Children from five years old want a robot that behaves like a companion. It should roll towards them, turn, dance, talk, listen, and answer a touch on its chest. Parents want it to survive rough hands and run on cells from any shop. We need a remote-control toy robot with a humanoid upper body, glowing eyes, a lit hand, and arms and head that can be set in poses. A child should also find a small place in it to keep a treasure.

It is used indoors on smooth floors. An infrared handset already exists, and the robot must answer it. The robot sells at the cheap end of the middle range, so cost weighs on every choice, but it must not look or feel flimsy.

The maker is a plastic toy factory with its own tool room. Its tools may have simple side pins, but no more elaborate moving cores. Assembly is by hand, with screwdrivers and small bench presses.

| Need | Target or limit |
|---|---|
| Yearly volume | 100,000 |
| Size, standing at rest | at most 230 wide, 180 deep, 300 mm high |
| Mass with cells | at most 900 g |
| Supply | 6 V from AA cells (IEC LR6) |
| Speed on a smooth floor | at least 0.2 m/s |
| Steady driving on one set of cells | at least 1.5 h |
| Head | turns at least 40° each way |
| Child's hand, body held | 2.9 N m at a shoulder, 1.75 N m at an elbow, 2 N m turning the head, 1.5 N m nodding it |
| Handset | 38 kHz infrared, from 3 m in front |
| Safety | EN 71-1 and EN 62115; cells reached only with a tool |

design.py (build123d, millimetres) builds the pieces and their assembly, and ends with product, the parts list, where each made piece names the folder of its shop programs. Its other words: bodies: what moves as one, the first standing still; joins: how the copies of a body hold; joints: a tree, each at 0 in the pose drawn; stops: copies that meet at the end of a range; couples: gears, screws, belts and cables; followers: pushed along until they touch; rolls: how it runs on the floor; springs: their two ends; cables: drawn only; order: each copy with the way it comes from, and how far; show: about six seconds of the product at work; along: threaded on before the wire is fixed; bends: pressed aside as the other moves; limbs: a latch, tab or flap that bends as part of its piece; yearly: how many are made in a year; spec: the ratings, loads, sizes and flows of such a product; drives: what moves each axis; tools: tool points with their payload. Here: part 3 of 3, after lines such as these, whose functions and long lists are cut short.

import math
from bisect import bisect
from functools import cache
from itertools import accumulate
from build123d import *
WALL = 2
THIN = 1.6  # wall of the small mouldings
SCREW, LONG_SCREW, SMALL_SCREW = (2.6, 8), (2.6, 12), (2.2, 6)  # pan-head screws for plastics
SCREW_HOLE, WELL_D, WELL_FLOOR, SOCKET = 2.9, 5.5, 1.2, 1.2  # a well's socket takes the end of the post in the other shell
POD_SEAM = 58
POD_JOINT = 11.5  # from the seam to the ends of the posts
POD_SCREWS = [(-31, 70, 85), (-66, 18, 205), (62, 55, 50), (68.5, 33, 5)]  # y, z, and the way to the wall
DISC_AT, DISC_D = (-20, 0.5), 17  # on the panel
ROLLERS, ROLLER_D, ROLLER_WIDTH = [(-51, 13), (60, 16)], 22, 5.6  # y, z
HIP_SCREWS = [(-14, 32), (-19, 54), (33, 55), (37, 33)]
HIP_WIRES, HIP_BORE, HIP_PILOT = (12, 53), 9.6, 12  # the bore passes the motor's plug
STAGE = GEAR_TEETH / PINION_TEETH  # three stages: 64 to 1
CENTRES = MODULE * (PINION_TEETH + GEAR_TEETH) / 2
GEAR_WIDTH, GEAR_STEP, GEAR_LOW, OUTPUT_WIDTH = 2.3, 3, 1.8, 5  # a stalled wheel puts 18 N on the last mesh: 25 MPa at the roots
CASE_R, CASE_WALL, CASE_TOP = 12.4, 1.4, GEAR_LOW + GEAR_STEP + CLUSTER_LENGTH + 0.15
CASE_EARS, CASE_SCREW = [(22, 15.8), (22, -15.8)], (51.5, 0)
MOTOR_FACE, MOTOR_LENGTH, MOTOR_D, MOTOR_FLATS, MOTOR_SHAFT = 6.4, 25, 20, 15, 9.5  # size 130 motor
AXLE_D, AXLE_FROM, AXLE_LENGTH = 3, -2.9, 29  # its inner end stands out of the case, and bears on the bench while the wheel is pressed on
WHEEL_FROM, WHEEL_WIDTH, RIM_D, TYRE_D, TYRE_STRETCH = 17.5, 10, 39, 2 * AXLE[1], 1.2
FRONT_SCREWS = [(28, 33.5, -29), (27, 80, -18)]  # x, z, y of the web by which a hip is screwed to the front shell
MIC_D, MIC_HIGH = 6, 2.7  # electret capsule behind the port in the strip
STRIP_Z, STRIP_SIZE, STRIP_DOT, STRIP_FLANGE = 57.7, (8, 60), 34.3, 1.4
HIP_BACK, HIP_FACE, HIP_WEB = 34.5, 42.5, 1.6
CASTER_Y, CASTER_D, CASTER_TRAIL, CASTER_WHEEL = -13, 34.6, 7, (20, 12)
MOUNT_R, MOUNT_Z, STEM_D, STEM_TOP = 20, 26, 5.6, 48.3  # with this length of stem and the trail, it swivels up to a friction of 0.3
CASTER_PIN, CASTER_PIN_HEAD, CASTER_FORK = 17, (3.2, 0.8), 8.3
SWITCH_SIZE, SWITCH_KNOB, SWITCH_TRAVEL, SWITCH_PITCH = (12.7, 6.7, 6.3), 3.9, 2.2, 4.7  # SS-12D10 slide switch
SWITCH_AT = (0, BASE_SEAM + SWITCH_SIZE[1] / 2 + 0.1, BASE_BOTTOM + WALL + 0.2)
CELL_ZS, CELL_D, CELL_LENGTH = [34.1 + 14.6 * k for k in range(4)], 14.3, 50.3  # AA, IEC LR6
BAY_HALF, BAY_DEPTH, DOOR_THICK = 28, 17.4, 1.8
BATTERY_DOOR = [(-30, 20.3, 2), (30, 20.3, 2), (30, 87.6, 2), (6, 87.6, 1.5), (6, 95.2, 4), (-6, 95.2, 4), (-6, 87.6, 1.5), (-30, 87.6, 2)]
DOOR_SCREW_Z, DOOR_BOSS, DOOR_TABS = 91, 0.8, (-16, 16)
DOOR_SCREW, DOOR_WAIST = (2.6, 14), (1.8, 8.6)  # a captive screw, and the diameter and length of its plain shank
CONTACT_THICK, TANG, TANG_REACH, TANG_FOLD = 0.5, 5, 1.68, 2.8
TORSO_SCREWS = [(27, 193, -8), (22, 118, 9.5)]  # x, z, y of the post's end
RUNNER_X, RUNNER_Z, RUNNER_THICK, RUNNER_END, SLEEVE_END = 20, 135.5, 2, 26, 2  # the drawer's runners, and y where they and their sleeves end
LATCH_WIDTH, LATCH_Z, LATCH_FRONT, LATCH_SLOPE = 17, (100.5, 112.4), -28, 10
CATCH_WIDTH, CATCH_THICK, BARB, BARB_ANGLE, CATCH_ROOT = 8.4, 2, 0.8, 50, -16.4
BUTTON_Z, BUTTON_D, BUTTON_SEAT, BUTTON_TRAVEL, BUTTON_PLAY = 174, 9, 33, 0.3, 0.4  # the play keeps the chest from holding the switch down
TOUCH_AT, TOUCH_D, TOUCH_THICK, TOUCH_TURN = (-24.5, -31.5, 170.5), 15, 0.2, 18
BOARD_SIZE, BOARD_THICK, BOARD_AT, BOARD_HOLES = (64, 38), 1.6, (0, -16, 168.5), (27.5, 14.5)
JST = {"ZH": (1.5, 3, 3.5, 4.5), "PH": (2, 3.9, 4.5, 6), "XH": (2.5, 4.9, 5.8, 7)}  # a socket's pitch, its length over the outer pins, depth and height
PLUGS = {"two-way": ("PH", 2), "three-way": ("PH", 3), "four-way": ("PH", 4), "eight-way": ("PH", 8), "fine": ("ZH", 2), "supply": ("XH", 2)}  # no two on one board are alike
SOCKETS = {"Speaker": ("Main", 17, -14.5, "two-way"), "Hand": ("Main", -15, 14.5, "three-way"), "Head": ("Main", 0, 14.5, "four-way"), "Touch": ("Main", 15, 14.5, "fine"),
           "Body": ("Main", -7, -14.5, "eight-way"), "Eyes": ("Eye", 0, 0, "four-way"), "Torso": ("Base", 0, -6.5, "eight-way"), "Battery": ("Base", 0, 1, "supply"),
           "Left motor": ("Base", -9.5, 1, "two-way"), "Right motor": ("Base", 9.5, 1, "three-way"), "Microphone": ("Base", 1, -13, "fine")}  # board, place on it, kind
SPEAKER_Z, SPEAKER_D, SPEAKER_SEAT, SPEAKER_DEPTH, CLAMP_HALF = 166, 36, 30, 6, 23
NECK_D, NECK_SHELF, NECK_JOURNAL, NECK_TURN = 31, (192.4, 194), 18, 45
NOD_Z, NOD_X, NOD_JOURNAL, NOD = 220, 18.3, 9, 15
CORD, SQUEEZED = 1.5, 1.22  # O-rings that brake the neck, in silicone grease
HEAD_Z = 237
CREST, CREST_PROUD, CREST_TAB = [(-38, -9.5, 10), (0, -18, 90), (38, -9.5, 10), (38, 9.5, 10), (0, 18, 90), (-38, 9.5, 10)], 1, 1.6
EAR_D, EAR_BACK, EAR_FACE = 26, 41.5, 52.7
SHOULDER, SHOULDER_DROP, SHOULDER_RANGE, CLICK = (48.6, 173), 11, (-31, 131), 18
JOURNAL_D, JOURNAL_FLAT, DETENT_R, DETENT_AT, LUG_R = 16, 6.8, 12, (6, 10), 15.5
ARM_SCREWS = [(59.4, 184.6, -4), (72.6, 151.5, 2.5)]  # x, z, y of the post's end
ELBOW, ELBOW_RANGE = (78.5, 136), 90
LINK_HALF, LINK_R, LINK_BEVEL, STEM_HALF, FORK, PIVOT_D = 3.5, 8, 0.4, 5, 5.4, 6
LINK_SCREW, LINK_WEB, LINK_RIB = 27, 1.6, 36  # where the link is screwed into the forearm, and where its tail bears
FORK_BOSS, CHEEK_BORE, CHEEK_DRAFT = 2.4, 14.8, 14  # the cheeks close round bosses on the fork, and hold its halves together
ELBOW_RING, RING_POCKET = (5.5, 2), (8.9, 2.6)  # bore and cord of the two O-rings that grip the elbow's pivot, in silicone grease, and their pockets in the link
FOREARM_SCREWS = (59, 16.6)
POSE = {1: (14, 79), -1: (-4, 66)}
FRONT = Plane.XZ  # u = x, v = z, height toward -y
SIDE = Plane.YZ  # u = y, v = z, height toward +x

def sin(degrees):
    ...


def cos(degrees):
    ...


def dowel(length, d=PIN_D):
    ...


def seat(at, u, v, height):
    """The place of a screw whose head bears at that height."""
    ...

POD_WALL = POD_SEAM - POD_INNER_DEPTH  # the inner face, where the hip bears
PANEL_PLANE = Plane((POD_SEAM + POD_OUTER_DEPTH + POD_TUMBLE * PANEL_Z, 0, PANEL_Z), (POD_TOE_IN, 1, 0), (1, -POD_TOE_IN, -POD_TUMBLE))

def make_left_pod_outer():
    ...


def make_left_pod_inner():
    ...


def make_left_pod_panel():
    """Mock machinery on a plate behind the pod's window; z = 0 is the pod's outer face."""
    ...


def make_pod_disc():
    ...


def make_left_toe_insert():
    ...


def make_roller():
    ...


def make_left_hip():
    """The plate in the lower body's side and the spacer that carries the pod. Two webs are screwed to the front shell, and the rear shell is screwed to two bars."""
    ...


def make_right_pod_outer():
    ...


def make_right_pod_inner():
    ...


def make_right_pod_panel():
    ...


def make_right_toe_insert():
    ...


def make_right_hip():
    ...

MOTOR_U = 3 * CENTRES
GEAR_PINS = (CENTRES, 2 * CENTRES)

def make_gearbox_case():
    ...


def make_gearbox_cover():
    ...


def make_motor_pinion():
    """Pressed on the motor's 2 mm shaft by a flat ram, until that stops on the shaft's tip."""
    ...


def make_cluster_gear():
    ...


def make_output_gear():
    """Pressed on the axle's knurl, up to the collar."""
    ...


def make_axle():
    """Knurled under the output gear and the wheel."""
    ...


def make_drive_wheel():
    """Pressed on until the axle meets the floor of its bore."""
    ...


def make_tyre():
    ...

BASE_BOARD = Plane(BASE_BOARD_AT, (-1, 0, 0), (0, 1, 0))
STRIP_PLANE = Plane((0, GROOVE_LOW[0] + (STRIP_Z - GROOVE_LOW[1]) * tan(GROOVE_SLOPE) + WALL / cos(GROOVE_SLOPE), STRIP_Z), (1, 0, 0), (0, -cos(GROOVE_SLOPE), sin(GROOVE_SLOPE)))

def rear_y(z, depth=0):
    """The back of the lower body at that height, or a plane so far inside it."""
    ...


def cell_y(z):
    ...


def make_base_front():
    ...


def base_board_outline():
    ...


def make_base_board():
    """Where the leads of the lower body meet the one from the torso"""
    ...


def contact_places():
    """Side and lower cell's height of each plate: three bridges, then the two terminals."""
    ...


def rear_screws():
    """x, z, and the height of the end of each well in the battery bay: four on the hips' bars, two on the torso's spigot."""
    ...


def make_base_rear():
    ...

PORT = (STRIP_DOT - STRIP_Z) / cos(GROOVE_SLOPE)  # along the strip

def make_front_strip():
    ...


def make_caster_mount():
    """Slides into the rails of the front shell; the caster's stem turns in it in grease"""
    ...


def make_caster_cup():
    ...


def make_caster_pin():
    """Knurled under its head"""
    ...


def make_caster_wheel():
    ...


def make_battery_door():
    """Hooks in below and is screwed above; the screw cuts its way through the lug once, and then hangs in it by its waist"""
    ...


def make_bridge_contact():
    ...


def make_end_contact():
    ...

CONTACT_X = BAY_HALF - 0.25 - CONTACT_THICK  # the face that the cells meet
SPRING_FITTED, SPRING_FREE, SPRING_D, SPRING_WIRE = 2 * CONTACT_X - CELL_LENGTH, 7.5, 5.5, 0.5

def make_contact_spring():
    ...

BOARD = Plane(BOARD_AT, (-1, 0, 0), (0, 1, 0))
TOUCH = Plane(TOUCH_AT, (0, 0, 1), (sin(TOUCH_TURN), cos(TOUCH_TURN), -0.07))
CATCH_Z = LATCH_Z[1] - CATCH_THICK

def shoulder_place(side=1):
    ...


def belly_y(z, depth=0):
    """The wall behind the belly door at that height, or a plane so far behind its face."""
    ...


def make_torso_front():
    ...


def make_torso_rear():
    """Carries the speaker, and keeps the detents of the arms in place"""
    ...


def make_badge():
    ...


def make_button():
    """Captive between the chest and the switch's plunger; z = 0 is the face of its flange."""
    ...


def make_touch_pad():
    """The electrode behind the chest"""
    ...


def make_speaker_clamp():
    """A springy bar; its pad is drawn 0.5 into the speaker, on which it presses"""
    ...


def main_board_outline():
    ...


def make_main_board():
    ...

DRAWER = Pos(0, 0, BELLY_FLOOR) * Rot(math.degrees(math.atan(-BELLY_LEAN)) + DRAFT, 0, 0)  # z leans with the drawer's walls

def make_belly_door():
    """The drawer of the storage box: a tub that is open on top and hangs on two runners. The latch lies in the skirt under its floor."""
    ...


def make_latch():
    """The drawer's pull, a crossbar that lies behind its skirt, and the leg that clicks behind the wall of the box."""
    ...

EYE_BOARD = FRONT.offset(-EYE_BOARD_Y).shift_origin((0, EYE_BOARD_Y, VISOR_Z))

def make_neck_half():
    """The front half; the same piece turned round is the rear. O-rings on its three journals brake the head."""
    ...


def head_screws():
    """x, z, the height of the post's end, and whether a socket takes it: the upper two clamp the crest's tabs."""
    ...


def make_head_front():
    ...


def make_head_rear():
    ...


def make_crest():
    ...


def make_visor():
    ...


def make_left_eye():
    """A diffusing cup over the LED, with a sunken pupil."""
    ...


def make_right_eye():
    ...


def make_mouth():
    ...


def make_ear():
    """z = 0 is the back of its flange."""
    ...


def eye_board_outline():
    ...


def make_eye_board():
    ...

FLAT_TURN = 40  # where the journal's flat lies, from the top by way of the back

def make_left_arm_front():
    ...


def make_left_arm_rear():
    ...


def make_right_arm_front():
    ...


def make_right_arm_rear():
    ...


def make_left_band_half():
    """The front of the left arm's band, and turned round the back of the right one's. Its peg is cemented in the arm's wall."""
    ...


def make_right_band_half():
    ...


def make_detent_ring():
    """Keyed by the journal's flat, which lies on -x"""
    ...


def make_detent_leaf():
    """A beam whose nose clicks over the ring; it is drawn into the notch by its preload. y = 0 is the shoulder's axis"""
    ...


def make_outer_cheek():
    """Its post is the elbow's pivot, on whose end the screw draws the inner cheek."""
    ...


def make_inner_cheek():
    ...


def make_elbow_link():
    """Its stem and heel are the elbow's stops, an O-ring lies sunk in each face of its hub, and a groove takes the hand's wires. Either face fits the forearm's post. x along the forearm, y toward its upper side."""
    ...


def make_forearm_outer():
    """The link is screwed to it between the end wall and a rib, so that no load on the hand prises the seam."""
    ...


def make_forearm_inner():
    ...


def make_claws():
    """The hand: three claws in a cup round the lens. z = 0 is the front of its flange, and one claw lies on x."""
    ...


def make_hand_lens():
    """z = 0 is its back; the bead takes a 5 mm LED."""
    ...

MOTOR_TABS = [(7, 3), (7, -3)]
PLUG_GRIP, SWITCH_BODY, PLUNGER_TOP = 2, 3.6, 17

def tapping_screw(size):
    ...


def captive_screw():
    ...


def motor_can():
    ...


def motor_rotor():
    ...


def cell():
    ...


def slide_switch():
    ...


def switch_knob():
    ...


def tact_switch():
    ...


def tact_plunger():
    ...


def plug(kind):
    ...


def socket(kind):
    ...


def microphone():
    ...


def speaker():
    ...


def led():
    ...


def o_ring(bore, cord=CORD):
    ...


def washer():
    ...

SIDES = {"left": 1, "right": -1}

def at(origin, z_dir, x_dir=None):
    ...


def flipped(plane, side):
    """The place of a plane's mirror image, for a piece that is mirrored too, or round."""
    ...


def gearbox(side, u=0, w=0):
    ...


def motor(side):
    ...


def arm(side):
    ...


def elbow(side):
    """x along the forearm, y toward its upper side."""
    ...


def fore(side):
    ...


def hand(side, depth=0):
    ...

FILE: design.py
def cheek_place(side, way):
    return arm(side) * at((side * (ELBOW[0] + way * FORK), 0, ELBOW[1]), (side * way, 0, 0), (0, side * way, 0))


def ring_place(side):
    return arm(side) * shoulder_place(side) * at((-side * DETENT_AT[0], 0, 0), (-side, 0, 0), (0, -sin(FLAT_TURN), -cos(FLAT_TURN)))

def leaf_place(side):
    return shoulder_place(side) * at((-side * DETENT_AT[0], 0, 0), (-side, 0, 0), (0, 0, -side))


def contact_place(side, z):
    return SIDE.location * Pos(cell_y(z), z, CONTACT_X if side > 0 else -CONTACT_X - CONTACT_THICK)


def cell_place(k, along=0):
    """From the contact at the cell's minus end."""
    way = (-1) ** k
    return at((way * (along - CONTACT_X), cell_y(CELL_ZS[k]), CELL_ZS[k]), (way, 0, 0))


def socket_place(name):
    board, u, v, _ = SOCKETS[name]
    return EYE_BOARD.location * Rot(0, 180, 0) if board == "Eye" else {"Main": BOARD, "Base": BASE_BOARD}[board].location * Pos(u, v, BOARD_THICK)


def leads(kind):
    return [name for name, row in SOCKETS.items() if row[3] == kind]


ROLLER_PLACES = [(side, at((side * POD_SEAM, y, z), (side, 0, 0))) for side in (1, -1) for y, z in ROLLERS]
CASTER = Pos(0, CASTER_Y, 0)
CASTER_AXLE = at((0, CASTER_Y - CASTER_TRAIL, CASTER_WHEEL[0] / 2), (1, 0, 0))
TACT = at((0, BOARD_AT[1], BUTTON_Z), (0, -1, 0), (1, 0, 0))
SPEAKER = at((0, SPEAKER_SEAT, SPEAKER_Z), (0, -1, 0), (1, 0, 0))
MICROPHONE = STRIP_PLANE.location * Pos(0, PORT, -STRIP_FLANGE)

LONG_SCREWS = {"body": [seat(FRONT, x, z, joint - WELL_FLOOR) for x, z, joint in rear_screws()]}
SCREWS = {"torso": [seat(FRONT, side * x, z, -y - WELL_FLOOR) for x, z, y in TORSO_SCREWS for side in (1, -1)],
          "head": [seat(FRONT, x, z, joint - CREST_TAB * (not socket) - WELL_FLOOR) for x, z, joint, socket in head_screws()],
          "speaker": [SPEAKER * Pos(x, 0, SPEAKER_DEPTH + THIN) for x in (CLAMP_HALF, -CLAMP_HALF)],
          "caster": [CASTER * Pos(0, 0, STEM_TOP + 0.5)]}
SMALL_SCREWS = {"main board": [BOARD.location * Pos(u, v, BOARD_THICK) for u, v in main_board_outline()[1]],
                "base board": [BASE_BOARD.location * Pos(u, v, BOARD_THICK) for u, v in base_board_outline()[1]],
                "eye board": [seat(EYE_BOARD, u, v, 0) for u, v in eye_board_outline()[1]]}
for name, side in SIDES.items():
    SCREWS[f"{name} web"] = [seat(FRONT, side * x, z, -y - HIP_WEB) for x, z, y in FRONT_SCREWS]
    SCREWS[f"{name} link"] = [fore(side) * seat(Plane.XY, LINK_SCREW, 0, -LINK_WEB / 2)]
    SCREWS[f"{name} hip"] = [at((side * (POD_WALL + WALL), y, z), (side, 0, 0)) for y, z in HIP_SCREWS]
    SCREWS[f"{name} gearbox"] = [gearbox(side) * Pos(u, v, CASE_TOP + CASE_WALL) for u, v in CASE_EARS]
    SCREWS[f"{name} pod"] = [at((side * (POD_SEAM + POD_JOINT - WELL_FLOOR), y, z), (-side, 0, 0)) for y, z, _ in POD_SCREWS]
    SCREWS[f"{name} arm"] = [arm(side) * seat(FRONT, side * x, z, -y - WELL_FLOOR) for x, z, y in ARM_SCREWS]
    SCREWS[f"{name} elbow"] = [cheek_place(side, -1) * Pos(0, 0, FORK_BOSS + WELL_FLOOR)]
    SCREWS[f"{name} forearm"] = [fore(side) * seat(Plane.XY, FOREARM_SCREWS[0], way * FOREARM_SCREWS[1], -2 - WELL_FLOOR) for way in (1, -1)]
    SMALL_SCREWS[f"{name} cover"] = [gearbox(side) * Pos(*CASE_SCREW, CASE_TOP + CASE_WALL)]

if __name__ == "__main__":
    screw, small_screw, cluster, neck_half = tapping_screw(SCREW), tapping_screw(SMALL_SCREW), make_cluster_gear(), make_neck_half()
    assembly = Compound(children=[
        Location() * make_base_front(),  # Base front-1
        Location() * make_base_rear(),  # Base rear-1
        STRIP_PLANE.location * make_front_strip(),  # Front strip-1
        MICROPHONE * microphone(),  # Microphone-1
        BASE_BOARD.location * make_base_board(),  # Base board-1
        Location() * make_battery_door(),  # Battery door-1
        seat(FRONT, 0, DOOR_SCREW_Z, -rear_y(DOOR_SCREW_Z, -DOOR_BOSS)) * captive_screw(),  # Door screw-1
        *[contact_place(*place) * make_bridge_contact() for place in contact_places()[:3]],  # Bridge contact
        *[contact_place(*place) * make_end_contact() for place in contact_places()[3:]],  # End contact
        *[cell_place(k) * make_contact_spring() for k in range(4)],  # Contact spring
        *[cell_place(k, SPRING_FITTED) * cell() for k in range(4)],  # Cell
        Pos(SWITCH_AT) * slide_switch(),  # Power switch-1
        Pos(SWITCH_AT) * switch_knob(),  # Power switch knob-1
        Location() * make_caster_mount(),  # Caster mount-1
        CASTER * make_caster_cup(),  # Caster cup-1
        CASTER_AXLE * make_caster_wheel(),  # Caster wheel-1
        CASTER_AXLE * Pos(0, 0, CASTER_FORK + 0.07 - CASTER_PIN) * make_caster_pin(),  # Caster pin-1
        CASTER * Pos(0, 0, STEM_TOP) * washer(),  # Washer-1
        Location() * make_left_hip(),  # Left hip-1
        Location() * make_right_hip(),  # Right hip-1
        Location() * make_left_pod_inner(),  # Left pod inner-1
        Location() * make_right_pod_inner(),  # Right pod inner-1
        Location() * make_left_pod_outer(),  # Left pod outer-1
        Location() * make_right_pod_outer(),  # Right pod outer-1
        flipped(PANEL_PLANE, 1) * make_left_pod_panel(),  # Left pod panel-1
        flipped(PANEL_PLANE, -1) * make_right_pod_panel(),  # Right pod panel-1
        *[flipped(PANEL_PLANE, side) * Pos(side * DISC_AT[0], DISC_AT[1], 1.2) * make_pod_disc() for side in (1, -1)],  # Pod disc
        Location() * make_left_toe_insert(),  # Left toe insert-1
        Location() * make_right_toe_insert(),  # Right toe insert-1
        *[place * make_roller() for _, place in ROLLER_PLACES],  # Roller
        *[place * Pos(0, 0, -7.5) * dowel(16) for _, place in ROLLER_PLACES],  # Roller pin
        *[gearbox(side) * make_gearbox_case() for side in (1, -1)],  # Gearbox case
        *[gearbox(side) * make_gearbox_cover() for side in (1, -1)],  # Gearbox cover
        *[motor(side) * motor_can() for side in (1, -1)],  # Motor
        *[motor(side) * motor_rotor() for side in (1, -1)],  # Motor rotor
        *[gearbox(side, MOTOR_U, GEAR_LOW) * make_motor_pinion() for side in (1, -1)],  # Motor pinion
        *[gearbox(side, u, w) * cluster for side in (1, -1) for u, w in zip(GEAR_PINS[::-1], (GEAR_LOW, GEAR_LOW + GEAR_STEP))],  # Cluster gear
        *[gearbox(side, u, -1) * dowel(16) for side in (1, -1) for u in GEAR_PINS[::-1]],  # Gear pin
        *[gearbox(side, 0, GEAR_LOW + 2 * GEAR_STEP) * make_output_gear() for side in (1, -1)],  # Output gear
        *[gearbox(side, 0, AXLE_FROM) * make_axle() for side in (1, -1)],  # Axle
        *[gearbox(side, 0, WHEEL_FROM) * make_drive_wheel() for side in (1, -1)],  # Drive wheel
        *[gearbox(side, 0, WHEEL_FROM + 1) * make_tyre() for side in (1, -1)],  # Tyre
        Location() * make_torso_front(),  # Torso front-1
        Location() * make_torso_rear(),  # Torso rear-1
        Location() * make_badge(),  # Badge-1
        FRONT.location * Pos(0, BUTTON_Z, BUTTON_SEAT) * make_button(),  # Button-1
        TOUCH.location * make_touch_pad(),  # Touch pad-1
        BOARD.location * make_main_board(),  # Main board-1
        TACT * tact_switch(),  # Tact switch-1
        TACT * tact_plunger(),  # Tact switch plunger-1
        *[socket_place(name) * socket("two-way") for name in leads("two-way")],  # Socket two-way
        *[socket_place(name) * plug("two-way") for name in leads("two-way")],  # Plug two-way
        *[socket_place(name) * socket("three-way") for name in leads("three-way")],  # Socket three-way
        *[socket_place(name) * plug("three-way") for name in leads("three-way")],  # Plug three-way
        *[socket_place(name) * socket("four-way") for name in leads("four-way")],  # Socket four-way
        *[socket_place(name) * plug("four-way") for name in leads("four-way")],  # Plug four-way
        *[socket_place(name) * socket("eight-way") for name in leads("eight-way")],  # Socket eight-way
        *[socket_place(name) * plug("eight-way") for name in leads("eight-way")],  # Plug eight-way
        *[socket_place(name) * socket("fine") for name in leads("fine")],  # Socket fine
        *[socket_place(name) * plug("fine") for name in leads("fine")],  # Plug fine
        *[socket_place(name) * socket("supply") for name in leads("supply")],  # Socket supply
        *[socket_place(name) * plug("supply") for name in leads("supply")],  # Plug supply
        SPEAKER * speaker(),  # Speaker-1
        SPEAKER * Pos(0, 0, SPEAKER_DEPTH) * make_speaker_clamp(),  # Speaker clamp-1
        DRAWER * make_belly_door(),  # Belly door-1
        Location() * make_latch(),  # Latch-1
        *[Rot(0, 0, angle) * neck_half for angle in (0, 180)],  # Neck half
        Pos(0, 0, sum(NECK_SHELF) / 2) * o_ring(NECK_JOURNAL),  # Neck O-ring-1
        *[at((x, 0, NOD_Z), (1, 0, 0)) * o_ring(NOD_JOURNAL) for x in (NOD_X, -NOD_X)],  # Nod O-ring
        Location() * make_head_front(),  # Head front-1
        Location() * make_head_rear(),  # Head rear-1
        Location() * make_crest(),  # Crest-1
        Location() * make_visor(),  # Visor-1
        Location() * make_left_eye(),  # Left eye-1
        Location() * make_right_eye(),  # Right eye-1
        Location() * make_mouth(),  # Mouth-1
        *[at((side * EAR_BACK, 0, HEAD_Z), (side, 0, 0)) * make_ear() for side in (1, -1)],  # Ear
        EYE_BOARD.location * make_eye_board(),  # Eye board-1
        arm(1) * make_left_arm_front(),  # Left arm front-1
        arm(1) * make_left_arm_rear(),  # Left arm rear-1
        arm(-1) * make_right_arm_front(),  # Right arm front-1
        arm(-1) * make_right_arm_rear(),  # Right arm rear-1
        *[arm(side) * Rot(0, 0, 90 - 90 * side) * make_left_band_half() for side in (1, -1)],  # Left band half
        *[arm(side) * Rot(0, 0, 90 + 90 * side) * make_right_band_half() for side in (1, -1)],  # Right band half
        *[ring_place(side) * make_detent_ring() for side in (1, -1)],  # Detent ring
        *[leaf_place(side) * make_detent_leaf() for side in (1, -1)],  # Detent leaf
        *[cheek_place(side, 1) * make_outer_cheek() for side in (1, -1)],  # Outer cheek
        *[cheek_place(side, -1) * make_inner_cheek() for side in (1, -1)],  # Inner cheek
        *[elbow(side) * make_elbow_link() for side in (1, -1)],  # Elbow link
        *[elbow(side) * Pos(0, 0, way * (LINK_HALF - RING_POCKET[1] + ELBOW_RING[1] / 2)) * o_ring(*ELBOW_RING) for way in (1, -1) for side in (1, -1)],  # Elbow O-ring
        *[fore(side) * make_forearm_outer() for side in (1, -1)],  # Forearm outer
        *[fore(side) * make_forearm_inner() for side in (1, -1)],  # Forearm inner
        *[hand(side) * make_claws() for side in (1, -1)],  # Claws
        hand(1, 2.8) * make_hand_lens(),  # Hand lens-1
        hand(-1, 2.8) * make_hand_lens(),  # Hand cap-1
        hand(1, 3.8) * led(),  # Hand LED-1
        *[place * screw for places in SCREWS.values() for place in places],  # Screw
        *[place * tapping_screw(LONG_SCREW) for place in LONG_SCREWS["body"]],  # Long screw
        *[place * small_screw for places in SMALL_SCREWS.values() for place in places],  # Small screw
    ])


# ---------------------------------------------------------------- product
def spot(place, *point):
    return [round(v, 3) for v in (place * Pos(*point)).position]


def way_of(place, *way):
    return [round(v, 5) for v in (place * Pos(*way)).position - place.position]


def put(copies, way=None, travel=40):
    step = {"put": [copies] if isinstance(copies, str) else copies}
    return step | {"from": list(way), "travel": travel} if way else step


def screws(key):
    piece, places = next(pair for pair in (("Screw", SCREWS), ("Long screw", LONG_SCREWS), ("Small screw", SMALL_SCREWS)) if key in pair[1])
    first = sum(len(places[other]) for other in list(places)[: list(places).index(key)])
    return [f"{piece}-{first + k + 1}" for k in range(len(places[key]))]


def drive_in(key, travel=40):
    return put(screws(key), way_of((SCREWS | LONG_SCREWS | SMALL_SCREWS)[key][0], 0, 0, 1), travel)


def connector(part, name):
    """The copy of the "Socket" or "Plug" of a lead."""
    kind = SOCKETS[name][3]
    return f"{part} {kind}-{leads(kind).index(name) + 1}"


def sockets_on(board):
    return put([connector("Socket", name) for name, row in SOCKETS.items() if row[0] == board], BACKWARD)


def plug_in(*names):
    return put([connector("Plug", name) for name in names], BACKWARD, 15)


def group(name, *steps):
    return {"group": name, "steps": list(steps)}


def hinge(name, on, place, axis=(0, 0, 1), **more):
    return {"name": name, "type": "hinge", "on": on, "moves": name, "at": spot(place, 0, 0, 0), "axis": way_of(place, *axis), **more}


def moulded(finish, material, *names):
    return {name: {"folder": name.lower().replace(" ", "_"), "material": material, "finish": finish} for name in names}


def pair(*names):
    return [f"{side} {name}" for name in names for side in ("Left", "Right")]


WHITE, GREY, RED, BLACK = "#f4f2f4 plastic", "#6b6c6e plastic", "#e51c23 plastic", "#1e1e20 plastic"
FORWARD, BACKWARD, ABOVE, BELOW = (0, -1, 0), (0, 1, 0), (0, 0, 1), (0, 0, -1)
MOTOR_NAME, SWITCH_NAME, TACT_NAME = "DC motor size 130, 6 V 8000 rpm 0.8 A stall, suppressed by capacitors", "slide switch SS-12D10 2 A", "tact switch 6 x 6 x 17"
JST_NAMES = {"ZH": ("B{}B-ZR 1 A", "ZHR-{} 1 A"), "PH": ("B{}B-PH-K 2 A", "PHR-{} 2 A"), "XH": ("B{}B-XH-A 3 A", "XHP-{} 3 A")}

pieces = {
    **moulded(WHITE, "ABS", "Base front", "Base rear", "Battery door", "Caster cup", "Roller", "Torso front", "Torso rear", "Button", "Head front", "Head rear",
              "Forearm outer", "Forearm inner", "Drive wheel", *pair("pod inner", "pod outer", "arm front", "arm rear")),
    **moulded(WHITE, "acetal (POM)", "Elbow link", "Caster mount"),
    "Speaker clamp": {"folder": "speaker_clamp", "material": "ABS", "finish": WHITE, "flexible": True},
    **moulded(GREY, "ABS", "Front strip", "Badge", "Latch", "Neck half", "Ear", "Outer cheek", "Inner cheek", "Claws", *pair("hip", "pod panel", "toe insert", "band half")),
    **moulded(RED, "ABS", "Crest", "Mouth", "Pod disc"),
    **moulded(BLACK, "ABS", "Caster wheel"),
    **moulded("#0c0c0e plastic", "PC", "Visor"),  # passes the remote's infrared
    **moulded("#29282a plastic", "PC", "Belly door"),
    **moulded("#14b9e6 plastic", "PC", *pair("eye")),
    **moulded("#22c2b0 plastic", "PC", "Hand lens"),
    "Hand cap": {"folder": "hand_lens", "material": "PC", "finish": BLACK},
    **moulded("#ece8dc plastic", "acetal (POM)", "Gearbox case", "Gearbox cover", "Motor pinion", "Cluster gear", "Output gear", "Detent ring"),
    "Detent leaf": {"folder": "detent_leaf", "material": "acetal (POM)", "finish": "#ece8dc plastic", "flexible": True},
    **moulded("black rubber", "TPE", "Tyre"),
    "Axle": {"folder": "axle", "material": "cold-heading steel C10C", "finish": "nickel"},
    "Caster pin": {"folder": "caster_pin", "material": "cold-heading steel C10C", "finish": "nickel"},
    "Bridge contact": {"folder": "bridge_contact", "material": "brass C260", "finish": "nickel", "set": True},
    "End contact": {"folder": "end_contact", "material": "brass C260", "finish": "nickel", "set": True},
    "Contact spring": {"folder": "contact_spring", "material": "spring steel", "finish": "nickel"},
    "Touch pad": {"folder": "touch_pad", "material": "copper", "finish": "copper"},
    "Main board": {"folder": "main_board", "material": "FR4", "finish": "green paint"},  # solder mask
    "Eye board": {"folder": "eye_board", "material": "FR4", "finish": "green paint"},  # solder mask
    "Base board": {"folder": "base_board", "material": "FR4", "finish": "green paint"},  # solder mask
    "Screw": {"bought": "TAPPING 2.6x8"},
    "Long screw": {"bought": "TAPPING 2.6x12"},
    "Door screw": {"bought": "captive pan-head screw for plastics 2.6 x 14, waisted shank", "material": "steel", "finish": "zinc steel", "grams": 0.6,
                   "threads": [{"male": True, "d": DOOR_SCREW[0], "pitch": -1.17, "from": [0, 0, -DOOR_WAIST[1]], "to": [0, 0, -DOOR_SCREW[1]]}]},
    "Small screw": {"bought": "TAPPING 2.2x6"},
    "Washer": {"bought": "ISO7089 M3"},
    "Gear pin": {"bought": "ISO2338 2x16"},
    "Roller pin": {"bought": "ISO2338 2x16"},
    "Neck O-ring": {"bought": f"ORING {NECK_JOURNAL}x{CORD}"},
    "Nod O-ring": {"bought": f"ORING {NOD_JOURNAL}x{CORD}"},
    "Elbow O-ring": {"bought": f"ORING {ELBOW_RING[0]}x{ELBOW_RING[1]}"},
    "Cell": {"bought": "CELL AA", "grams": 23},  # alkaline
    "Hand LED": {"bought": "LED 5", "finish": "clear"},  # a kind that changes its colour by itself
    "Motor": {"bought": MOTOR_NAME, "material": "steel", "finish": "zinc steel", "grams": 16},
    "Motor rotor": {"bought": MOTOR_NAME, "material": "steel", "finish": "steel", "grams": 1},
    "Power switch": {"bought": SWITCH_NAME, "material": "steel", "finish": "zinc steel", "grams": 1},
    "Power switch knob": {"bought": SWITCH_NAME, "material": "PA6", "finish": BLACK, "grams": 0.1},
    "Tact switch": {"bought": TACT_NAME, "material": "PA6", "finish": BLACK, "grams": 0.3},
    "Tact switch plunger": {"bought": TACT_NAME, "material": "PA6", "finish": BLACK, "grams": 0.2},
    "Speaker": {"bought": "loudspeaker 36 mm 8 ohm 0.5 W", "material": "steel", "finish": "zinc steel", "grams": 9},
    "Microphone": {"bought": "electret microphone capsule 6 x 2.7", "material": "aluminium", "finish": "aluminium", "grams": 0.2},
    **{f"{part} {kind}": {"bought": f"{part.lower()} JST {name.format(ways)}", "material": "PA6", "finish": "white plastic", "grams": round(0.05 * ways, 2)}
       for kind, (series, ways) in PLUGS.items() for part, name in zip(("Socket", "Plug"), JST_NAMES[series])},
}

bodies = {
    "frame": ["Base front-1"],
    "caster": ["Caster cup-1", "Caster pin-1", "Washer-1", *screws("caster")],
    "caster wheel": ["Caster wheel-1"],
    "power switch": ["Power switch knob-1"],
    "button": ["Button-1", "Tact switch plunger-1"],  # the button only rests on the plunger, with its play toward the chest
    "belly door": ["Belly door-1", "Latch-1"],
    "neck": ["Neck half-1", "Neck half-2", "Neck O-ring-1", "Nod O-ring-1", "Nod O-ring-2"],
    "head": ["Head front-1", "Head rear-1", "Crest-1", "Visor-1", "Left eye-1", "Right eye-1", "Mouth-1", "Ear-1", "Ear-2", "Eye board-1", connector("Socket", "Eyes"), connector("Plug", "Eyes"), *screws("head"), *screws("eye board")],
}
joins = [
    ["Front strip-1", "Base front-1", "glue"], ["Caster pin-1", "Caster cup-1", "press"], ["Badge-1", "Torso front-1", "glue"], ["Touch pad-1", "Torso front-1", "glue"], ["Latch-1", "Belly door-1", "glue"],
    ["Neck half-1", "Neck half-2", "glue"], ["Visor-1", "Head front-1", "glue"], ["Mouth-1", "Head front-1", "glue"], ["Left eye-1", "Visor-1", "glue"], ["Right eye-1", "Visor-1", "glue"],
    ["Hand lens-1", "Claws-1", "glue"], ["Hand cap-1", "Claws-2", "glue"], ["Hand LED-1", "Hand lens-1", "glue"], ["Tact switch-1", "Main board-1", "solder"], ["Microphone-1", "Front strip-1", "glue"],
    *([connector("Socket", name), f"{row[0]} board-1", "solder"] for name, row in SOCKETS.items()),
    *([connector("Plug", name), connector("Socket", name), "press"] for name in SOCKETS),  # the plugs' friction locks, which a hand undoes
    *([plate, "Base rear-1", "stake"] for plate in ("Bridge contact-1", "Bridge contact-2", "Bridge contact-3", "End contact-1", "End contact-2")),  # the tangs are folded over
    *([f"Contact spring-{k + 1}", plate, "solder"] for k, plate in enumerate(("End contact-1", "Bridge contact-1", "Bridge contact-2", "Bridge contact-3"))),
]
joints = [
    hinge("caster", "frame", CASTER * Pos(0, 0, MOUNT_Z)),
    hinge("caster wheel", "caster", CASTER_AXLE),
    hinge("neck", "frame", Pos(0, 0, NECK_SHELF[1]), range=[-NECK_TURN, NECK_TURN], holds_by=["Neck O-ring-1", "Torso front-1"]),
    hinge("head", "neck", Pos(0, 0, NOD_Z), (1, 0, 0), range=[-NOD, NOD], holds_by=["Nod O-ring-1", "Head front-1"]),
    {"name": "power switch", "type": "slide", "on": "frame", "moves": "power switch", "at": list(SWITCH_AT), "axis": [-1, 0, 0], "range": [0, SWITCH_TRAVEL], "holds_by": ["Power switch-1", "Power switch knob-1"]},
    {"name": "button", "type": "slide", "on": "frame", "moves": "button", "at": [0, -BUTTON_SEAT, BUTTON_Z], "axis": BACKWARD, "range": [0, BUTTON_TRAVEL], "holds_by": ["Tact switch-1", "Tact switch plunger-1"]},
    {"name": "belly door", "type": "slide", "on": "frame", "moves": "belly door", "at": [0, belly_y(RUNNER_Z), RUNNER_Z], "axis": FORWARD, "range": [0, 36], "comes_out": True, "holds_by": ["Latch-1", "Torso front-1"]},
]
stops = [
    *({"joint": "neck", "at": angle, "between": ["Neck half-1", "Torso front-1"]} for angle in (-NECK_TURN, NECK_TURN)),
    {"joint": "head", "at": NOD, "between": ["Head front-1", "Neck half-1"]},
    {"joint": "head", "at": -NOD, "between": ["Head rear-1", "Neck half-2"]},
    {"joint": "button", "at": BUTTON_TRAVEL, "between": ["Tact switch plunger-1", "Tact switch-1"]},
    {"joint": "belly door", "at": 0, "between": ["Belly door-1", "Torso front-1"]},
    *({"joint": "power switch", "at": end, "between": ["Power switch knob-1", "Power switch-1"]} for end in (0, SWITCH_TRAVEL)),
]
couples, drives, groups = [], [], []

for n, (name, side) in enumerate(SIDES.items(), 1):
    own, out, inward, (lift, bend) = name.capitalize(), (side, 0, 0), (-side, 0, 0), POSE[side]
    first, second = f"Cluster gear-{2 * n - 1}", f"Cluster gear-{2 * n}"
    pins, rollers = [f"Gear pin-{2 * n - 1}", f"Gear pin-{2 * n}"], (2 * n - 1, 2 * n)
    bands = [f"Left band half-{n}", f"Right band half-{n}"][::side]
    rings = [f"Elbow O-ring-{n}", f"Elbow O-ring-{n + 2}"]
    lamp = ["Hand lens-1", "Hand LED-1"] if side > 0 else ["Hand cap-1"]
    bodies |= {
        f"{name} wheel": [f"Axle-{n}", f"Output gear-{n}", f"Drive wheel-{n}", f"Tyre-{n}"],
        f"{name} second gear": [second],
        f"{name} first gear": [first],
        f"{name} rotor": [f"Motor rotor-{n}", f"Motor pinion-{n}"],
        f"{name} front roller": [f"Roller-{rollers[0]}"],
        f"{name} rear roller": [f"Roller-{rollers[1]}"],
        f"{name} shoulder": [f"{own} arm front-1", f"{own} arm rear-1", *bands, f"Detent ring-{n}", f"Outer cheek-{n}", f"Inner cheek-{n}", *screws(f"{name} arm"), *screws(f"{name} elbow")],
        f"{name} elbow": [f"Elbow link-{n}", *rings, f"Forearm outer-{n}", f"Forearm inner-{n}", f"Claws-{n}", *lamp, *screws(f"{name} link"), *screws(f"{name} forearm")],
    }
    joins += [
        [f"{own} pod panel-1", f"{own} pod outer-1", "glue"], [f"{own} toe insert-1", f"{own} pod outer-1", "glue"], [f"Pod disc-{n}", f"{own} pod panel-1", "glue"],
        [f"Motor pinion-{n}", f"Motor rotor-{n}", "press"], [f"Output gear-{n}", f"Axle-{n}", "press"], [f"Drive wheel-{n}", f"Axle-{n}", "press"], [f"Tyre-{n}", f"Drive wheel-{n}", "press"],  # the tyre is stretched on
        [bands[0], f"{own} arm front-1", "glue"], [bands[1], f"{own} arm rear-1", "glue"], [f"Detent ring-{n}", f"{own} arm rear-1", "press"],
        *([pin, f"Gearbox case-{n}", "press"] for pin in pins), *([f"Roller pin-{k}", f"{own} pod inner-1", "press"] for k in rollers),
    ]
    joints += [  # a straight arm that hangs down meets the pod, so shoulder and elbow each have their whole range once the other is raised
        *(hinge(f"{name} {part}", "frame", gearbox(side, k * CENTRES, GEAR_LOW + GEAR_STEP), (0, 0, side)) for k, part in enumerate(("wheel", "second gear", "first gear", "rotor"))),
        *(hinge(f"{name} {end} roller", "frame", ROLLER_PLACES[k - 1][1]) for end, k in zip(("front", "rear"), rollers)),
        hinge(f"{name} shoulder", "frame", shoulder_place(side), (-1, 0, 0), range=[end - lift for end in SHOULDER_RANGE], holds_by=[f"Detent leaf-{n}", f"Detent ring-{n}"], after={f"{name} elbow": ELBOW_RANGE - bend}),
        hinge(f"{name} elbow", f"{name} shoulder", elbow(side), range=[-bend, ELBOW_RANGE - bend], holds_by=[rings[0], f"Outer cheek-{n}"], after={f"{name} shoulder": 4 * CLICK}),
    ]
    stops += [
        *({"joint": f"{name} shoulder", "at": end - lift, "between": [f"{own} arm rear-1", "Torso front-1"]} for end in SHOULDER_RANGE),
        {"joint": f"{name} elbow", "at": -bend, "between": [f"Elbow link-{n}", f"{own} arm rear-1"]},
        {"joint": f"{name} elbow", "at": ELBOW_RANGE - bend, "between": [f"Elbow link-{n}", f"{own} arm front-1"]},
    ]
    couples += [
        {"follows": f"{name} second gear", "drive": f"{name} wheel", "ratio": -STAGE, "between": [second, f"Output gear-{n}"]},
        {"follows": f"{name} first gear", "drive": f"{name} second gear", "ratio": -STAGE, "between": [first, second]},
        {"follows": f"{name} rotor", "drive": f"{name} first gear", "ratio": -STAGE, "between": [f"Motor pinion-{n}", first]},
    ]
    drives.append({"joint": f"{name} wheel", "by": [f"Motor-{n}", f"Motor rotor-{n}"], "rated": 0.04, "peak": 0.18, "speed": 600})  # stalled, cells, fuse and shunt leave the motor 0.65 A
    groups += [
        group(f"{name} motor", put([f"Motor-{n}", f"Motor rotor-{n}"]), put(f"Motor pinion-{n}", inward)),
        group(f"{name} axle", put(f"Axle-{n}"), put(f"Output gear-{n}", inward)),
        group(f"{name} tyred wheel", put(f"Drive wheel-{n}"), put(f"Tyre-{n}", out)),
        group(f"{name} gearbox", put(f"Gearbox case-{n}"), put(pins, out), put(first, out), put(second, out), put(f"@{name} axle", out), put(f"@{name} motor", out), put(f"Gearbox cover-{n}", out),
              drive_in(f"{name} cover"), put(f"@{name} tyred wheel", out)),
        group(f"{name} outer shell", put(f"{own} pod outer-1"), put(f"{own} toe insert-1") | {"path": [[0, 6, 0], [-side * 40, 0, 0]]},
              put(f"{own} pod panel-1") | {"path": [way_of(flipped(PANEL_PLANE, side), 0, 0, -6), [-side * 45, 0, 0]]}, put(f"Pod disc-{n}", way_of(flipped(PANEL_PLANE, side), 0, 0, 1))),
        group(f"{name} pod", put(f"{own} hip-1"), put(f"{own} pod inner-1", out), drive_in(f"{name} hip"), put([f"Roller pin-{k}" for k in rollers], out), put([f"Roller-{k}" for k in rollers], out),
              put(f"@{name} gearbox", out), drive_in(f"{name} gearbox"), put(f"@{name} outer shell", out, 60), drive_in(f"{name} pod")),
        group(f"{name} hand", put(f"Claws-{n}"), *(put(copy, way_of(hand(side), 0, 0, -1)) for copy in lamp)),
        group(f"{name} link", put(f"Elbow link-{n}"), *(put(ring, way_of(elbow(side), 0, 0, way)) for ring, way in zip(rings, (1, -1)))),
        group(f"{name} forearm", put(f"Forearm outer-{n}"), put(f"@{name} link", way_of(fore(side), 0, 0, -1)), drive_in(f"{name} link"),
              *(put(copy, way_of(fore(side), 0, 0, -1)) for copy in (f"@{name} hand", f"Forearm inner-{n}")), drive_in(f"{name} forearm")),
        group(f"{name} arm", put(f"{own} arm front-1"), put(f"@{name} forearm", way_of(arm(side), *BELOW)), put(f"{own} arm rear-1", way_of(arm(side), *BACKWARD)), drive_in(f"{name} arm"),
              put(bands[0], way_of(arm(side), *FORWARD)), put(bands[1], way_of(arm(side), *BACKWARD)),
              put(f"Detent ring-{n}", way_of(ring_place(side), 0, 0, 1)), put(f"Outer cheek-{n}", way_of(arm(side), *out)),
              put(f"Inner cheek-{n}", way_of(arm(side), *inward)), drive_in(f"{name} elbow")),
    ]

# Head, arms, pods and torso are each finished with their lead, which is laid between the halves of neck and arm before they close, and passes the hip with its plug on.
# Each lead is plugged in once its unit lies in the open shell. Those of the speaker and the cells are long enough for their shell to stand beside it meanwhile.
order = groups + [
    group("caster", put("Caster cup-1"), put("Caster wheel-1", BELOW), put("Caster pin-1", (1, 0, 0)), put("Caster mount-1", ABOVE), put("Washer-1", ABOVE), drive_in("caster")),
    group("neck", put("Neck half-1"), put("Neck half-2", BACKWARD), put("Neck O-ring-1") | {"in_place": "opened"}, put(["Nod O-ring-1", "Nod O-ring-2"]) | {"in_place": "opened"}),  # stretched over the collars
    group("eye board", put("Eye board-1"), sockets_on("Eye"), plug_in("Eyes")),
    group("head back", put("Head rear-1"), put(["Ear-1", "Ear-2"], FORWARD)),
    group("head", put("Head front-1"), put(["Visor-1", "Mouth-1"], BACKWARD), put(["Left eye-1", "Right eye-1"], BACKWARD), put("@eye board", BACKWARD), drive_in("eye board"), put("Crest-1", BACKWARD),
          put("@neck", BACKWARD), put("@head back", BACKWARD), drive_in("head")),
    group("main board", put("Main board-1"), sockets_on("Main"), put(["Tact switch-1", "Tact switch plunger-1"], FORWARD)),
    group("back", put("Torso rear-1"), put("Speaker-1", FORWARD), put("Speaker clamp-1", FORWARD), drive_in("speaker")),
    group("torso", put("Torso front-1"), put(["Badge-1", "Button-1", "Touch pad-1", "Detent leaf-1", "Detent leaf-2"], BACKWARD, 60), put("@main board", BACKWARD), drive_in("main board"),
          plug_in("Touch", "Body"), put("@head", BACKWARD, 70), plug_in("Head"), put("@left arm", BACKWARD, 120), plug_in("Hand"), put("@right arm", BACKWARD, 120),
          plug_in("Speaker"), put("@back", BACKWARD, 60), drive_in("torso")),
    *(group(f"contact {k + 1}", put(plate), put(f"Contact spring-{k + 1}", ((-1) ** k, 0, 0))) for k, plate in enumerate(("End contact-1", "Bridge contact-1", "Bridge contact-2", "Bridge contact-3"))),
    group("battery box", put("Base rear-1"), *(put(f"@contact {k + 1}", BACKWARD) for k in range(4)), put("End contact-2", BACKWARD), put(["Power switch-1", "Power switch knob-1"], FORWARD, 50)),
    group("belly door", put("Belly door-1"), put("Latch-1", way_of(DRAWER, *BELOW), 20)),
    group("front strip", put("Front strip-1"), put("Microphone-1", way_of(MICROPHONE, *BELOW))),
    group("base board", put("Base board-1"), sockets_on("Base")),
    put("Base front-1"), put("@front strip", BACKWARD, 70), put("@base board", BACKWARD), drive_in("base board"), plug_in("Microphone"), put("@caster", BACKWARD, 60),
    *(step for name in SIDES for step in (put(f"@{name} pod", BACKWARD, 120), drive_in(f"{name} web", 80), plug_in(f"{name.capitalize()} motor"))),
    put("@torso", BACKWARD, 120), plug_in("Torso", "Battery"), put("@battery box", BACKWARD, 70), drive_in("body"), put([f"Cell-{k + 1}" for k in range(4)], BACKWARD),
    put("Battery door-1") | {"turn": {"at": [0, rear_y(BATTERY_DOOR[0][1]), BATTERY_DOOR[0][1]], "axis": [1, 0, 0], "angle": -50}, "path": [[0, 25, 30]]}, put("Door screw-1", BACKWARD), put("@belly door", FORWARD, 60),
]


def wire(colour, d, *points):
    """points: body, place, direction."""
    return {"d": d, "finish": f"{colour} plastic", "through": [[body, list(place), list(way)] for body, place, way in points]}


def plug_end(name, pin, way=BACKWARD, body="frame"):
    """Where the core of that pin, counted from 1, leaves a plug."""
    series, ways = PLUGS[SOCKETS[name][3]]
    return body, spot(socket_place(name), JST[series][0] * (pin - (ways + 1) / 2), 0, JST[series][3] + PLUG_GRIP), way


def run(*points):
    """Points of the frame: place, direction."""
    return [("frame", *point) for point in points]


# Rails: VBAT, 4 AA cells, 6 V, 0.6 A running and 1.5 A with both motors stalled, by the slide switch to the base board, with a P-channel MOSFET against a reversed lead and a resettable fuse of 1.1 A.
# Eight cores join the base board to the main board: two for each motor, VBAT, ground, and the microphone's pair.
# +3V3, low-dropout regulator of 0.4 A on the main board: 0.02 A for the logic, and 0.29 A at the amplifier's peaks.
# Motors: a bridge of four MOSFETs each on VBAT, with interlocked drivers for its high switches, 0.2 A running and 0.65 A stalled, a pair through the hip. The controller reads each bridge's shunt and stops a stalled motor;
# behind that, each motor has a resettable fuse that holds 0.3 A and trips at 0.6 A.
# Speaker: amplifier on the main board, 0.33 W at full scale, a pair. Microphone: a transistor stage on the main board.
# Eyes (two LEDs on VBAT, 16 mA each) and infrared receiver (on a regulator of its own): four cores through the neck. Hand LED (on VBAT, 16 mA): a pair through the shoulder and the elbow.
# Touch pad: one lead to the touch sensor. Button: on the main board. The slide switch cuts the drives.
cables = []
for colour, d, pin in (("red", 1, 2), ("black", -1, 1)):
    for name, side in SIDES.items():
        start, (y, z) = plug_end(f"{name.capitalize()} motor", pin + (side < 0 < d)), HIP_WIRES
        cables.append(wire(colour, 1.1, start, *run(((start[1][0] + side * 4, 2, 66), (side * 0.3, 0.6, -0.7)), ((side * 20 - d, 7, 52), (side * 0.5, 0.2, -0.4)), ((side * 32, y + side * d, z), (side, 0, 0)), ((side * 56, y + side * d, z), (side, 0, 0)),
                           (spot(gearbox(side), MOTOR_U + 6, -side * (17 + d), 22), (side, -0.8, 0)), (spot(gearbox(side), MOTOR_U + 18, side * 3 * d - side * 5, 29), (side * 0.3, -0.3, -1)),
                           (spot(motor(side), MOTOR_TABS[0][0] + 0.2, -side * 3 * d, -1.6 - MOTOR_LENGTH), way_of(gearbox(side), -1, 0, 0)))))
    cables.append(wire(colour, 1, plug_end("Speaker", pin), *run(((-13 - d, 6, 150), (0.4, 0.4, -1)), ((-10 - d, 21, 123), (0.3, 1, -0.2)), ((3 - d, 32, 124), (1, 0, 0.5)), ((6 - d, 24, 143), (-0.5, -1, 0.8)),
                                                                  ((-5 - d, 16, 153), (-1, 0, 0.2)), (spot(SPEAKER, -10 - 2 * d, -11, 2.9), BACKWARD))))
    cables.append(wire(colour, 0.6, ("frame", spot(MICROPHONE, -1.2 * d, 0, -MIC_HIGH), way_of(MICROPHONE, *BELOW)),
                       *run(((-6 - d / 2, -27, 36), (-0.6, 1, 0.6)), ((-9 - d / 2, -13, 44), (0, 1, 0.8)), ((-4 - d / 2, -5, 54), (0.8, 0, 0.6))), plug_end("Microphone", pin, FORWARD)))
    cables.append(wire(colour, 0.8, plug_end("Hand", 2 + d), ("frame", (26, 2, 179 + d), (1, 0, -0.4)), ("frame", spot(shoulder_place(), -11, 0, 0.5 * d), way_of(shoulder_place(), 1, 0, 0)),
                       *((body, spot(place, *point), way_of(place, *way)) for body, place, point, way in (
                           ("left shoulder", arm(1), (57, 0.5 * d, 171), (1, 0, -0.3)), ("left shoulder", arm(1), (71, 0.5 * d, 163), (1, 0, -1.2)), ("left shoulder", arm(1), (78.7, 0.5 * d - 1.5, 152), (0.1, 0, -1)),
                           ("left shoulder", arm(1), (ELBOW[0] - 0.9 + 0.5 * d, 3.5, ELBOW[1] + 9.5), (0, 0.3, -1)), ("left elbow", elbow(1), (-4.7, 4.7, 1 - 0.45 * d), (0.8, -0.1, 0)),
                           ("left elbow", elbow(1), (0, 6.1, 1 - 0.45 * d), (1, 0, 0)), ("left elbow", elbow(1), (5.6, 2.2, 1 - 0.45 * d), (0.3, -1, 0)), ("left elbow", elbow(1), (9.5, 0, 1 - 0.45 * d), (1, 0, 0)),
                           ("left elbow", elbow(1), (15, 0, 1.6 - 0.45 * d), (1, 0, 0.3)), ("left elbow", elbow(1), (LINK_SCREW, 0, 6 - 0.45 * d), (1, 0.2, 0.1)), ("left elbow", elbow(1), (46, 11, 2 - 0.5 * d), (1, 0, -0.3)),
                           ("left elbow", hand(1, 3.8), (1.25 * d, 0, -4), (0, 0, 1))))))
switch_pin = lambda k: (k * SWITCH_PITCH, SWITCH_AT[1], SWITCH_AT[2] + SWITCH_SIZE[2] + 4)
tang = lambda z: (1 - CONTACT_X, rear_y(z, BAY_DEPTH + TANG_REACH + CONTACT_THICK - 0.05), z)
loop = lambda x: run(((x, 19, 48), (0, 0.4, 1)), ((x, 25, 68), (0, -1, 0.2)), ((x, 14, 54), (0, -0.3, -1)), ((x, 6, 35), (0, -1, 0)), ((x, 3, 56), ABOVE), ((x / 3, -1, 69), (0.5, -1, 0.3)))  # slack for opening the lower body
cables += [
    wire("red", 1.2, *run((tang(CELL_ZS[3]), FORWARD), ((-24, 20, 77.5), (0.3, -1, -0.2)), ((-15, 14, 66), (0.2, 0, -1)), ((-14, 17, 42), (0.3, 0, -1)), (switch_pin(0), BELOW))),
    wire("red", 1.2, ("frame", switch_pin(-1), ABOVE), *loop(-9), plug_end("Battery", 2, FORWARD)),
    wire("black", 1.2, *run((tang(CELL_ZS[0]), FORWARD), ((-15, 22, 33), (0.8, -0.6, 0.4))), *loop(-7.5), plug_end("Battery", 1, FORWARD)),
    *(wire(colour, 1.1, plug_end("Body", pin), *run(*(((5.4 - 1.2 * pin, y, z), way) for y, z, way in ((11, 136, (0, 0.2, -1)), (13, 106, BELOW), (13, 76, BELOW), (4, 60, (0, -1, -0.1))))), plug_end("Torso", pin, FORWARD))
      for pin, colour in enumerate(("brown", "orange", "green", "blue", "red", "black", "grey", "white"), 1)),
    *(wire(colour, 0.8, plug_end("Head", pin), ("frame", (2.5 - pin, 1, 191), ABOVE), ("neck", (2.5 - pin, 0, NOD_Z), ABOVE), ("head", (2.5 - pin, 1, 233), ABOVE), plug_end("Eyes", pin, FORWARD, "head"))
      for pin, colour in enumerate(("red", "black", "white", "blue"), 1)),
    wire("yellow", 0.8, plug_end("Touch", 1), *run(((-14, -4, 186.4), ABOVE), ((-14, -8, 189.8), FORWARD), ((-15, -16, 189.5), FORWARD), (spot(TOUCH.location, 5, 0, TOUCH_THICK), way_of(TOUCH.location, 0, 0, -1)))),
]

product = {
    "name": "Remote-control toy robot",
    "yearly": 100000,
    "pieces": pieces, "bodies": bodies, "joins": joins, "joints": joints, "stops": stops, "couples": couples, "drives": drives, "cables": cables, "order": order,
    "tools": [{"on": f"Claws-{n}", "at": spot(hand(side), 0, 0, 8.8), "payload_kg": 0} for n, side in enumerate(SIDES.values(), 1)],  # the claws are ornaments
    "limbs": [{"name": "catch", "of": "Latch-1", "box": [[-5, CATCH_ROOT + 0.3, CATCH_Z - 1], [5, 10, LATCH_Z[1] + 2]], "at": [0, CATCH_ROOT + 0.3, CATCH_Z + CATCH_THICK / 2], "axis": [-1, 0, 0], "range": [0, 2.8]}],
    "followers": [{"joint": "catch", "between": ["catch", "Torso front-1"], "toward": -1}],
    "bends": [[f"Detent leaf-{n}", f"Detent ring-{n}"] for n in (1, 2)],
    "springs": [{"copy": f"Contact spring-{k + 1}", "from": ["frame", spot(cell_place(k), 0, 0, 0)], "to": ["frame", spot(cell_place(k), 0, 0, SPRING_FITTED)]} for k in range(4)],
    "rolls": {"along": FORWARD, "wheels": [["left wheel", "Tyre-1"], ["right wheel", "Tyre-2"], ["caster wheel", "Caster wheel-1"]]},  # the rollers stand clear of the floor
    "show": [
        {"light": True, "move": {"roll": -90, "neck": 35, "right shoulder": 4 * CLICK}, "seconds": 1.6},
        {"move": {"roll": -50, "caster": 180, "neck": -35, "head": -12, "left shoulder": 5 * CLICK, "right elbow": -40}, "seconds": 1.5},
        {"move": {"roll": 110, "neck": 0, "head": 10, "left elbow": -60, "right elbow": 20, "right shoulder": 6 * CLICK}, "seconds": 1.5},
        {"move": {"roll": 0, "caster": 360, "head": 0, "left shoulder": 0, "left elbow": 0, "right shoulder": 0, "right elbow": 0}, "seconds": 1.6},
    ],
    "spec": {
        "size": [200, 157, 268], "grams": 712, "volts": 6,
        "loads": [  # a child's hand, with the body held
            {"joint": "left shoulder", "newton_metres": 2.9}, {"joint": "left elbow", "newton_metres": 1.75}, {"joint": "neck", "newton_metres": 2}, {"joint": "head", "newton_metres": 1.5},
        ],
    },
}
